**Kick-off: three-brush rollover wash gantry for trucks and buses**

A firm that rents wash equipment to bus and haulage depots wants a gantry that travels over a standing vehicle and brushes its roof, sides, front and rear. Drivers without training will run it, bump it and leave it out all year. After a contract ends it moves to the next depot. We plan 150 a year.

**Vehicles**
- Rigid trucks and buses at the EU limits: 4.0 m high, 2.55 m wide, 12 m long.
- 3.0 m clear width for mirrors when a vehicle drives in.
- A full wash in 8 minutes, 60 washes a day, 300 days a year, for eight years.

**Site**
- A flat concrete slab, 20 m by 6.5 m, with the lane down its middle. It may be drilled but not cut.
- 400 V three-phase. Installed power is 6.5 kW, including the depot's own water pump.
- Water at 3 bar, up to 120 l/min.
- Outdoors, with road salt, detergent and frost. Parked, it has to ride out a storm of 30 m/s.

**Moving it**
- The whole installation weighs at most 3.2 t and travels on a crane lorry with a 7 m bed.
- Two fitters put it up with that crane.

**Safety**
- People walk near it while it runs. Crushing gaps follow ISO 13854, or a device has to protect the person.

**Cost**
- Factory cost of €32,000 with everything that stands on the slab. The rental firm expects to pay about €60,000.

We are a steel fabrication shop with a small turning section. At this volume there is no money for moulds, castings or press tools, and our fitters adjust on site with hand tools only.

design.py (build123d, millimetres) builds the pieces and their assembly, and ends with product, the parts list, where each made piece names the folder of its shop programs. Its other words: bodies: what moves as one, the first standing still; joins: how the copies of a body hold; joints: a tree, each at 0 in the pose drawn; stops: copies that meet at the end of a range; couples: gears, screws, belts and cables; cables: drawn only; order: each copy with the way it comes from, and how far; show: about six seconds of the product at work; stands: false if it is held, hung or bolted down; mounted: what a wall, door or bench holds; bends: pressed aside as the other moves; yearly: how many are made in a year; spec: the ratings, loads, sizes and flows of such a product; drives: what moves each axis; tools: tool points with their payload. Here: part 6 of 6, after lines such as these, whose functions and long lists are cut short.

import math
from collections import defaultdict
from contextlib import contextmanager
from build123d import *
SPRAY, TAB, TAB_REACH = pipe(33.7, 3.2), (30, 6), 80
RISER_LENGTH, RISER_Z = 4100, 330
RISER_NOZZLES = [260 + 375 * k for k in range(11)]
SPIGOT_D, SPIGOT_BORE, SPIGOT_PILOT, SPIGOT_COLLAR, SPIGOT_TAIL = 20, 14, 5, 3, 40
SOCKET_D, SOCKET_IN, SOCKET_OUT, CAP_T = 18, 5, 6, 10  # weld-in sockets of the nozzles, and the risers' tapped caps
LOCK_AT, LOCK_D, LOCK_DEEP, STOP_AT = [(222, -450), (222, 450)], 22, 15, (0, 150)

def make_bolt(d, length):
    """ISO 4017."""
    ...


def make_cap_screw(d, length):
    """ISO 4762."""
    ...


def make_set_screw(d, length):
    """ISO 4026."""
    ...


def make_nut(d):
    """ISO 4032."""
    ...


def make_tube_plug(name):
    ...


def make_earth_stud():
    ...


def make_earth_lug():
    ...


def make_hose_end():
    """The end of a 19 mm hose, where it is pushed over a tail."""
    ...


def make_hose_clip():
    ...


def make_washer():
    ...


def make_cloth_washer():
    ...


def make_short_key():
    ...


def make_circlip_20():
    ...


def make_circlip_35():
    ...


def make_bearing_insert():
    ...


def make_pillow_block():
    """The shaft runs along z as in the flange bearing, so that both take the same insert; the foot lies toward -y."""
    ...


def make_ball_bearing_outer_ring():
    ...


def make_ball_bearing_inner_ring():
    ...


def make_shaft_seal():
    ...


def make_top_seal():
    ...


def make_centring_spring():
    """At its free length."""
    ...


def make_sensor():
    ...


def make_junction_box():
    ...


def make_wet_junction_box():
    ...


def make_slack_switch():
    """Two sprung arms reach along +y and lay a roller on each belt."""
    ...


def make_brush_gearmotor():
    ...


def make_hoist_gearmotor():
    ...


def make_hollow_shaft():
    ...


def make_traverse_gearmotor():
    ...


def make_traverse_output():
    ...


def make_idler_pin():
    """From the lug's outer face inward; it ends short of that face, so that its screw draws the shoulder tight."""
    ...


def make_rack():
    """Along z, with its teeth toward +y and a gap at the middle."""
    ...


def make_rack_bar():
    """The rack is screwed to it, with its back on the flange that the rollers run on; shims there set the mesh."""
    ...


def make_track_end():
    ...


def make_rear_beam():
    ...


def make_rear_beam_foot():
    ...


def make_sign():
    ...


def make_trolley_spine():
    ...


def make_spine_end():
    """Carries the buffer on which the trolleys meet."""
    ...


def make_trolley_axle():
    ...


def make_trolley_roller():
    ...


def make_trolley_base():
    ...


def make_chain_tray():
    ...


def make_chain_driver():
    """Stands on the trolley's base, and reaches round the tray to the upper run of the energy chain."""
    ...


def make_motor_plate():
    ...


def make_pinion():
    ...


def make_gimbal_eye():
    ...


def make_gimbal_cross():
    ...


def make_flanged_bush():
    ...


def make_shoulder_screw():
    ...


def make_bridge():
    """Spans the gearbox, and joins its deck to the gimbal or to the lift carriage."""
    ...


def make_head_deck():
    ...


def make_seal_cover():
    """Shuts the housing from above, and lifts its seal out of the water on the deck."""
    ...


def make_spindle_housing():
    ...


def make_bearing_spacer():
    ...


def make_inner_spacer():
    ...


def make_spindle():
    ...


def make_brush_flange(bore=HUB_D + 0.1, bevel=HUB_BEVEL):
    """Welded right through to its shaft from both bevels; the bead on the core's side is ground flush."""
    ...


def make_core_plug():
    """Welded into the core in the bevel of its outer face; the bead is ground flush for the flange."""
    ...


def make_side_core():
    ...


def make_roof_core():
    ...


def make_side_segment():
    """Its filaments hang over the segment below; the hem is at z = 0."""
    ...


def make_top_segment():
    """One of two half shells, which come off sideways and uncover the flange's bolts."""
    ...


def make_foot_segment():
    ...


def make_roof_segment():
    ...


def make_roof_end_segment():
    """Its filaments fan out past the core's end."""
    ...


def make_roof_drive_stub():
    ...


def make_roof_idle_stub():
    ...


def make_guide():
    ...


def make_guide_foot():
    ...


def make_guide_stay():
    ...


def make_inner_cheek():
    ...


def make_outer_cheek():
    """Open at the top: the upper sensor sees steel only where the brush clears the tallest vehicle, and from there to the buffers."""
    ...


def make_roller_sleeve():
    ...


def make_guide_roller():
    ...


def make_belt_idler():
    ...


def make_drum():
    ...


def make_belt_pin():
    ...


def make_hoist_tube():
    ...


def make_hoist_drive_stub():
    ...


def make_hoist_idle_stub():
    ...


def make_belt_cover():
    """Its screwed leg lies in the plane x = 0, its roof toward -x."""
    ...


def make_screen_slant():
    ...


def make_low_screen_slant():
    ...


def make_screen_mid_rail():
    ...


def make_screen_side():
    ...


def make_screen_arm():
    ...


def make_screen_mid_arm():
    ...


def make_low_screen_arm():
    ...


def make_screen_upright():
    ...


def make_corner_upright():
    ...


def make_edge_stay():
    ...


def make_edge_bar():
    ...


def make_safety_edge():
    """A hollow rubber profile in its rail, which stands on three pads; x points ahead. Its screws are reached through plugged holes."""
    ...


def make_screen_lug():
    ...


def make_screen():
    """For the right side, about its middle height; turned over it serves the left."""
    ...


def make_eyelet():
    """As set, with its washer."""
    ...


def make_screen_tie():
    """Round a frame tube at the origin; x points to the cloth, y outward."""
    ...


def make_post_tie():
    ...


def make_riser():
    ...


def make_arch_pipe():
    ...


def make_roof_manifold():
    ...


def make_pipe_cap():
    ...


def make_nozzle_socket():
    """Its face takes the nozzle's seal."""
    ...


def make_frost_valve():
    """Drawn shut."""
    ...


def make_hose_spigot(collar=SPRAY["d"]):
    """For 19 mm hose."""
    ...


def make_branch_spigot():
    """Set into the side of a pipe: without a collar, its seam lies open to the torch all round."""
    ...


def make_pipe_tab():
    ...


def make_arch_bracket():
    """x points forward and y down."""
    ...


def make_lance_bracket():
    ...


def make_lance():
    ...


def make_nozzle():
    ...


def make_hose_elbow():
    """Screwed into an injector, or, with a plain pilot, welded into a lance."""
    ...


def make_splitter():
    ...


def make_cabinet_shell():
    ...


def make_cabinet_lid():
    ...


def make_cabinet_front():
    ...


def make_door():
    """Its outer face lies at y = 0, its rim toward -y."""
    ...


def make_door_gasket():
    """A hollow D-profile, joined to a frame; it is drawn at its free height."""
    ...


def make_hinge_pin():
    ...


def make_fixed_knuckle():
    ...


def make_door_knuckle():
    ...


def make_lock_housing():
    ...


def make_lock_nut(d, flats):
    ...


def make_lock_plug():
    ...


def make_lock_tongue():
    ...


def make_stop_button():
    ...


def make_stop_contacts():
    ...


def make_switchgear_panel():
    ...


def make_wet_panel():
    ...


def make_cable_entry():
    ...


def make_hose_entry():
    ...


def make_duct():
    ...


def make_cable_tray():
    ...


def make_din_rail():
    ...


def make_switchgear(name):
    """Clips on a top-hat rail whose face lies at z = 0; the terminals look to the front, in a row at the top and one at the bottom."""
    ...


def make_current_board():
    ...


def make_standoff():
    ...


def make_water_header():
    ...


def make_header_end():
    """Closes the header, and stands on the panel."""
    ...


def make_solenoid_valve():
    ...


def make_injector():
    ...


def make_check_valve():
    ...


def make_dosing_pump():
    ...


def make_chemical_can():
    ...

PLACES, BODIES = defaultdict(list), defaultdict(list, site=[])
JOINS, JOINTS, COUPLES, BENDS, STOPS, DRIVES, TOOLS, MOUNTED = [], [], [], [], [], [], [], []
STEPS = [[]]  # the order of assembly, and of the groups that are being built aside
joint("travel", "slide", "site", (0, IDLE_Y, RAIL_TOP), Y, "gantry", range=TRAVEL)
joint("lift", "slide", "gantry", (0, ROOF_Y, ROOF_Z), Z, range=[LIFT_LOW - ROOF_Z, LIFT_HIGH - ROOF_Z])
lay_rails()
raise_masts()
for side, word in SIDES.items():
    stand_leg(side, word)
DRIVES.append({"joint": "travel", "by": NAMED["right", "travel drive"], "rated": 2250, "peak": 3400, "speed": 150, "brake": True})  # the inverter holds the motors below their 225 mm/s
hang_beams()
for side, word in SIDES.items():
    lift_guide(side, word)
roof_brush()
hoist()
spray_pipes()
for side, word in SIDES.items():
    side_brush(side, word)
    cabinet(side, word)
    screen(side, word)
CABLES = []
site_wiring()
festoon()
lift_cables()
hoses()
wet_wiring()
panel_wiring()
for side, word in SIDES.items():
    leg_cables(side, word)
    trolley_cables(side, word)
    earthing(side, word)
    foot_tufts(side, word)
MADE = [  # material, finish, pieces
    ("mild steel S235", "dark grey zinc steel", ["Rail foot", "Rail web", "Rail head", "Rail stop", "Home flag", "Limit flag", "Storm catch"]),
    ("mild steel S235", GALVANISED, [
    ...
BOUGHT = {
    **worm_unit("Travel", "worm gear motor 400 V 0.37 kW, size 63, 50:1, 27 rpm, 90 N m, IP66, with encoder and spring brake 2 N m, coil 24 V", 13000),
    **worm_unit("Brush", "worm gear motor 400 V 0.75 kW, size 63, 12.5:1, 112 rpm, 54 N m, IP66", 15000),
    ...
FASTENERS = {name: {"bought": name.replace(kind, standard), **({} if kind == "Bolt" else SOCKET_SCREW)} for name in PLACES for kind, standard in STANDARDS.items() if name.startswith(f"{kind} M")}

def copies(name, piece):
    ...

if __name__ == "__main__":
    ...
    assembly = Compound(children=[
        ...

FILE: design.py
        *copies("Rack", make_rack()),  # Rack
        *copies("Rack bar", make_rack_bar()),  # Rack bar
        *copies("Chain tray", make_chain_tray()),  # Chain tray
        *copies("Trolley base", make_trolley_base()),  # Trolley base
        *copies("Trolley spine", make_trolley_spine()),  # Trolley spine
        *copies("Spine end", make_spine_end()),  # Spine end
        *copies("Centring spring", make_centring_spring()),  # Centring spring
        *copies("Motor plate", make_motor_plate()),  # Motor plate
        *copies("Chain driver", make_chain_driver()),  # Chain driver
        *copies("Gimbal eye", make_gimbal_eye()),  # Gimbal eye
        *copies("Flanged bush", make_flanged_bush()),  # Flanged bush
        *copies("Trolley roller", make_trolley_roller()),  # Trolley roller
        *copies("Trolley axle", make_trolley_axle()),  # Trolley axle
        *copies("Circlip 20", make_circlip_20()),  # Circlip 20
        *copies("Junction box", make_junction_box()),  # Junction box
        *copies("Traverse gearmotor", make_traverse_gearmotor()),  # Traverse gearmotor
        *copies("Traverse output", make_traverse_output()),  # Traverse output
        *copies("Short key", make_short_key()),  # Short key
        *copies("Pinion", make_pinion()),  # Pinion
        *copies("Track end", make_track_end()),  # Track end
        *copies("Sign", make_sign()),  # Sign
        *copies("Splitter", make_splitter()),  # Splitter
        *copies("Hose end", make_hose_end()),  # Hose end
        *copies("Hose clip", make_hose_clip()),  # Hose clip
        *copies("Rear beam", make_rear_beam()),  # Rear beam
        *copies("Rear beam foot", make_rear_beam_foot()),  # Rear beam foot
        *copies("Rear beam plug", make_tube_plug("Rear beam plug")),  # Rear beam plug
        *copies("Cable tray", make_cable_tray()),  # Cable tray
        *copies("Guide foot", make_guide_foot()),  # Guide foot
        *copies("Guide", make_guide()),  # Guide
        *copies("Inner cheek", make_inner_cheek()),  # Inner cheek
        *copies("Bridge", make_bridge()),  # Bridge
        *copies("Roller sleeve", make_roller_sleeve()),  # Roller sleeve
        *copies("Guide roller", make_guide_roller()),  # Guide roller
        *copies("Outer cheek", make_outer_cheek()),  # Outer cheek
        *copies("Guide stay", make_guide_stay()),  # Guide stay
        *copies("Guide plug", make_tube_plug("Guide plug")),  # Guide plug
        *copies("Roof core", make_roof_core()),  # Roof core
        *copies("Core plug", make_core_plug()),  # Core plug
        *copies("Orange roof segment", make_roof_segment()),  # Orange roof segment
        *copies("Blue roof segment", make_roof_segment()),  # Blue roof segment
        *copies("Roof end segment", make_roof_end_segment()),  # Roof end segment
        *copies("Roof idle stub", make_roof_idle_stub()),  # Roof idle stub
        *copies("Brush flange", make_brush_flange()),  # Brush flange
        *copies("Roof drive stub", make_roof_drive_stub()),  # Roof drive stub
        *copies("Brush gearmotor", make_brush_gearmotor()),  # Brush gearmotor
        *copies("Brush hollow shaft", make_hollow_shaft()),  # Brush hollow shaft
        *copies("Hoist tube", make_hoist_tube()),  # Hoist tube
        *copies("Hoist idle stub", make_hoist_idle_stub()),  # Hoist idle stub
        *copies("Hoist drive stub", make_hoist_drive_stub()),  # Hoist drive stub
        *copies("Drum", make_drum()),  # Drum
        *copies("Belt pin", make_belt_pin()),  # Belt pin
        *copies("Pillow block", make_pillow_block()),  # Pillow block
        *copies("Pillow block insert", make_bearing_insert()),  # Pillow block insert
        *copies("Washer", make_washer()),  # Washer
        *copies("Idler pin", make_idler_pin()),  # Idler pin
        *copies("Belt idler", make_belt_idler()),  # Belt idler
        *copies("Belt cover", make_belt_cover()),  # Belt cover
        *copies("Slack switch", make_slack_switch()),  # Slack switch
        *copies("Hoist gearmotor", make_hoist_gearmotor()),  # Hoist gearmotor
        *copies("Hoist hollow shaft", make_hollow_shaft()),  # Hoist hollow shaft
        *copies("Riser", make_riser()),  # Riser
        *copies("Pipe cap", make_pipe_cap()),  # Pipe cap
        *copies("Hose spigot", make_hose_spigot()),  # Hose spigot
        *copies("Branch spigot", make_branch_spigot()),  # Branch spigot
        *copies("Pipe tab", make_pipe_tab()),  # Pipe tab
        *copies("Nozzle", make_nozzle()),  # Nozzle
        *copies("Nozzle socket", make_nozzle_socket()),  # Nozzle socket
        *copies("Frost valve", make_frost_valve()),  # Frost valve
        *copies("Lance", make_lance()),  # Lance
        *copies("Lance bracket", make_lance_bracket()),  # Lance bracket
        *copies("Hose elbow", make_hose_elbow()),  # Hose elbow
        *copies("Lance tail", make_hose_elbow()),  # Lance tail
        *copies("Arch pipe", make_arch_pipe()),  # Arch pipe
        *copies("Arch bracket", make_arch_bracket()),  # Arch bracket
        *copies("Roof manifold", make_roof_manifold()),  # Roof manifold
        *copies("Side core", make_side_core()),  # Side core
        *copies("Foot segment", make_foot_segment()),  # Foot segment
        *copies("Orange side segment", make_side_segment()),  # Orange side segment
        *copies("Blue side segment", make_side_segment()),  # Blue side segment
        *copies("Top segment", make_top_segment()),  # Top segment
        *copies("Spindle", make_spindle()),  # Spindle
        *copies("Spindle housing", make_spindle_housing()),  # Spindle housing
        *copies("Shaft seal", make_shaft_seal()),  # Shaft seal
        *copies("Ball bearing outer ring", make_ball_bearing_outer_ring()),  # Ball bearing outer ring
        *copies("Ball bearing inner ring", make_ball_bearing_inner_ring()),  # Ball bearing inner ring
        *copies("Bearing spacer", make_bearing_spacer()),  # Bearing spacer
        *copies("Inner spacer", make_inner_spacer()),  # Inner spacer
        *copies("Seal cover", make_seal_cover()),  # Seal cover
        *copies("Top seal", make_top_seal()),  # Top seal
        *copies("Circlip 35", make_circlip_35()),  # Circlip 35
        *copies("Head deck", make_head_deck()),  # Head deck
        *copies("Gimbal cross", make_gimbal_cross()),  # Gimbal cross
        *copies("Shoulder screw", make_shoulder_screw()),  # Shoulder screw
        *copies("Tilt sensor", make_sensor()),  # Tilt sensor
        *copies("Cabinet shell", make_cabinet_shell()),  # Cabinet shell
        *copies("Cabinet lid", make_cabinet_lid()),  # Cabinet lid
        *copies("Cabinet front", make_cabinet_front()),  # Cabinet front
        *copies("Fixed knuckle", make_fixed_knuckle()),  # Fixed knuckle
        *copies("Earth stud", make_earth_stud()),  # Earth stud
        *copies("Earth lug", make_earth_lug()),  # Earth lug
        *copies("Nut M6", make_nut(6)),  # Nut M6
        *copies("Hose entry", make_hose_entry()),  # Hose entry
        *copies("Nut M5", make_nut(5)),  # Nut M5
        *copies("Cable entry", make_cable_entry()),  # Cable entry
        *copies("Wet panel", make_wet_panel()),  # Wet panel
        *copies("Water header", make_water_header()),  # Water header
        *copies("Header end", make_header_end()),  # Header end
        *copies("Solenoid valve", make_solenoid_valve()),  # Solenoid valve
        *copies("Check valve", make_check_valve()),  # Check valve
        *copies("Injector", make_injector()),  # Injector
        *copies("Wet junction box", make_wet_junction_box()),  # Wet junction box
        *copies("Dosing pump", make_dosing_pump()),  # Dosing pump
        *copies("Chemical can", make_chemical_can()),  # Chemical can
        *copies("Door", make_door()),  # Door
        *copies("Door knuckle", make_door_knuckle()),  # Door knuckle
        *copies("Door gasket", make_door_gasket()),  # Door gasket
        *copies("Lock housing", make_lock_housing()),  # Lock housing
        *copies("Lock plug", make_lock_plug()),  # Lock plug
        *copies("Lock nut", make_lock_nut(LOCK_D, 27)),  # Lock nut
        *copies("Lock tongue", make_lock_tongue()),  # Lock tongue
        *copies("Stop button", make_stop_button()),  # Stop button
        *copies("Stop contacts", make_stop_contacts()),  # Stop contacts
        *copies("Hinge pin", make_hinge_pin()),  # Hinge pin
        *copies("Duct", make_duct()),  # Duct
        *copies("Screen side", make_screen_side()),  # Screen side
        *copies("Low screen slant", make_low_screen_slant()),  # Low screen slant
        *copies("Low screen arm", make_low_screen_arm()),  # Low screen arm
        *copies("Screen lug", make_screen_lug()),  # Screen lug
        *copies("Screen upright", make_screen_upright()),  # Screen upright
        *copies("Corner upright", make_corner_upright()),  # Corner upright
        *copies("Edge stay", make_edge_stay()),  # Edge stay
        *copies("Edge bar", make_edge_bar()),  # Edge bar
        *copies("Edge bar plug", make_tube_plug("Edge bar plug")),  # Edge bar plug
        *copies("Safety edge", make_safety_edge()),  # Safety edge
        *copies("Screen slant", make_screen_slant()),  # Screen slant
        *copies("Screen arm", make_screen_arm()),  # Screen arm
        *copies("Screen mid rail", make_screen_mid_rail()),  # Screen mid rail
        *copies("Screen mid arm", make_screen_mid_arm()),  # Screen mid arm
        *copies("Screen", make_screen()),  # Screen
        *copies("Eyelet", make_eyelet()),  # Eyelet
        *copies("Cloth washer", make_cloth_washer()),  # Cloth washer
        *copies("Screen tie", make_screen_tie()),  # Screen tie
        *copies("Post tie", make_post_tie()),  # Post tie
        *copies("Switchgear panel", make_switchgear_panel()),  # Switchgear panel
        *copies("DIN rail", make_din_rail()),  # DIN rail
        *copies("Terminal block", make_switchgear("Terminal block")),  # Terminal block
        *copies("Signal terminals", make_switchgear("Signal terminals")),  # Signal terminals
        *copies("Main switch", make_switchgear("Main switch")),  # Main switch
        *copies("Breaker", make_switchgear("Breaker")),  # Breaker
        *copies("Circuit protector", make_switchgear("Circuit protector")),  # Circuit protector
        *copies("Contactor", make_switchgear("Contactor")),  # Contactor
        *copies("Safety relay", make_switchgear("Safety relay")),  # Safety relay
        *copies("Power supply", make_switchgear("Power supply")),  # Power supply
        *copies("Controller", make_switchgear("Controller")),  # Controller
        *copies("Inverter", make_switchgear("Inverter")),  # Inverter
        *copies("Reversing contactor", make_switchgear("Reversing contactor")),  # Reversing contactor
        *copies("Current transformers", make_switchgear("Current transformers")),  # Current transformers
        *copies("Standoff", make_standoff()),  # Standoff
        *copies("Nut M3", make_nut(3)),  # Nut M3
        *copies("Current board", make_current_board()),  # Current board
        *copies("Bolt M5x10", make_bolt(5, 10)),  # Bolt M5x10
        *copies("Bolt M5x12", make_bolt(5, 12)),  # Bolt M5x12
        *copies("Bolt M5x20", make_bolt(5, 20)),  # Bolt M5x20
        *copies("Bolt M6x10", make_bolt(6, 10)),  # Bolt M6x10
        *copies("Bolt M6x16", make_bolt(6, 16)),  # Bolt M6x16
        *copies("Bolt M6x20", make_bolt(6, 20)),  # Bolt M6x20
        *copies("Bolt M6x45", make_bolt(6, 45)),  # Bolt M6x45
        *copies("Bolt M8x16", make_bolt(8, 16)),  # Bolt M8x16
        *copies("Bolt M8x20", make_bolt(8, 20)),  # Bolt M8x20
        *copies("Bolt M8x35", make_bolt(8, 35)),  # Bolt M8x35
        *copies("Bolt M10x16", make_bolt(10, 16)),  # Bolt M10x16
        *copies("Bolt M10x20", make_bolt(10, 20)),  # Bolt M10x20
        *copies("Bolt M10x25", make_bolt(10, 25)),  # Bolt M10x25
        *copies("Bolt M10x30", make_bolt(10, 30)),  # Bolt M10x30
        *copies("Bolt M10x35", make_bolt(10, 35)),  # Bolt M10x35
        *copies("Bolt M10x100", make_bolt(10, 100)),  # Bolt M10x100
        *copies("Bolt M12x25", make_bolt(12, 25)),  # Bolt M12x25
        *copies("Bolt M12x30", make_bolt(12, 30)),  # Bolt M12x30
        *copies("Bolt M12x35", make_bolt(12, 35)),  # Bolt M12x35
        *copies("Bolt M16x30", make_bolt(16, 30)),  # Bolt M16x30
        *copies("Cap screw M3x6", make_cap_screw(3, 6)),  # Cap screw M3x6
        *copies("Cap screw M5x16", make_cap_screw(5, 16)),  # Cap screw M5x16
        *copies("Cap screw M5x40", make_cap_screw(5, 40)),  # Cap screw M5x40
        *copies("Cap screw M6x16", make_cap_screw(6, 16)),  # Cap screw M6x16
        *copies("Cap screw M6x20", make_cap_screw(6, 20)),  # Cap screw M6x20
        *copies("Cap screw M6x35", make_cap_screw(6, 35)),  # Cap screw M6x35
        *copies("Set screw M6x6", make_set_screw(6, 6)),  # Set screw M6x6
        *copies("Set screw M8x12", make_set_screw(8, 12)),  # Set screw M8x12
    ])

SPIN, RISER = 1080, PLACES["Riser"][0]
product = {
    "name": "Three-brush rollover wash gantry for trucks and buses",
    "yearly": 150,
    "pieces": {
        **{name: {"folder": name.lower().replace(" ", "_"), "material": material, "finish": finish} for material, finish, names in MADE for name in names},
        **BOUGHT,
        **FASTENERS,
    },
    "bodies": BODIES,
    "joins": JOINS,
    "joints": JOINTS,
    "stops": STOPS,
    "couples": COUPLES,
    "bends": BENDS,
    "drives": DRIVES,
    "tools": TOOLS,
    "cables": CABLES,
    "order": STEPS[0],
    "stands": False,
    "mounted": MOUNTED,
    "show": [
        {"move": {"lift": -3000, "roof spin": SPIN}, "seconds": 1.5},
        {"move": {"lift": 0, "roof spin": 2 * SPIN, "travel": -800, "left traverse": 1500, "right traverse": 1500, "left spin": SPIN, "right spin": -SPIN}, "seconds": 1.5},
        {"move": {"left traverse": 300, "right traverse": 300, "lift": -400, "travel": -4000, "roof spin": 3 * SPIN, "left spin": 2 * SPIN, "right spin": -2 * SPIN}, "seconds": 2},
        {"move": {"left traverse": 0, "right traverse": 0, "lift": 0, "travel": 0, "roof spin": 2 * SPIN, "left spin": SPIN, "right spin": -SPIN}, "seconds": 2},
    ],
    "spec": {
        "grams": 2800000,  # estimate: 1700 kg of gantry, 1100 kg of rails, masts and festoon
        "volts": 400,
        "watts": 6500,
        "flows": [{"of": "water", "bar": 3, "in": (RISER * Pos(0, 0, RISER_LENGTH + SPIGOT_TAIL)).position, "out": (RISER * Pos(SPRAY["d"] / 2 + SOCKET_OUT + 4, 0, RISER_NOZZLES[0])).position, "bore": 6}],
    },
}
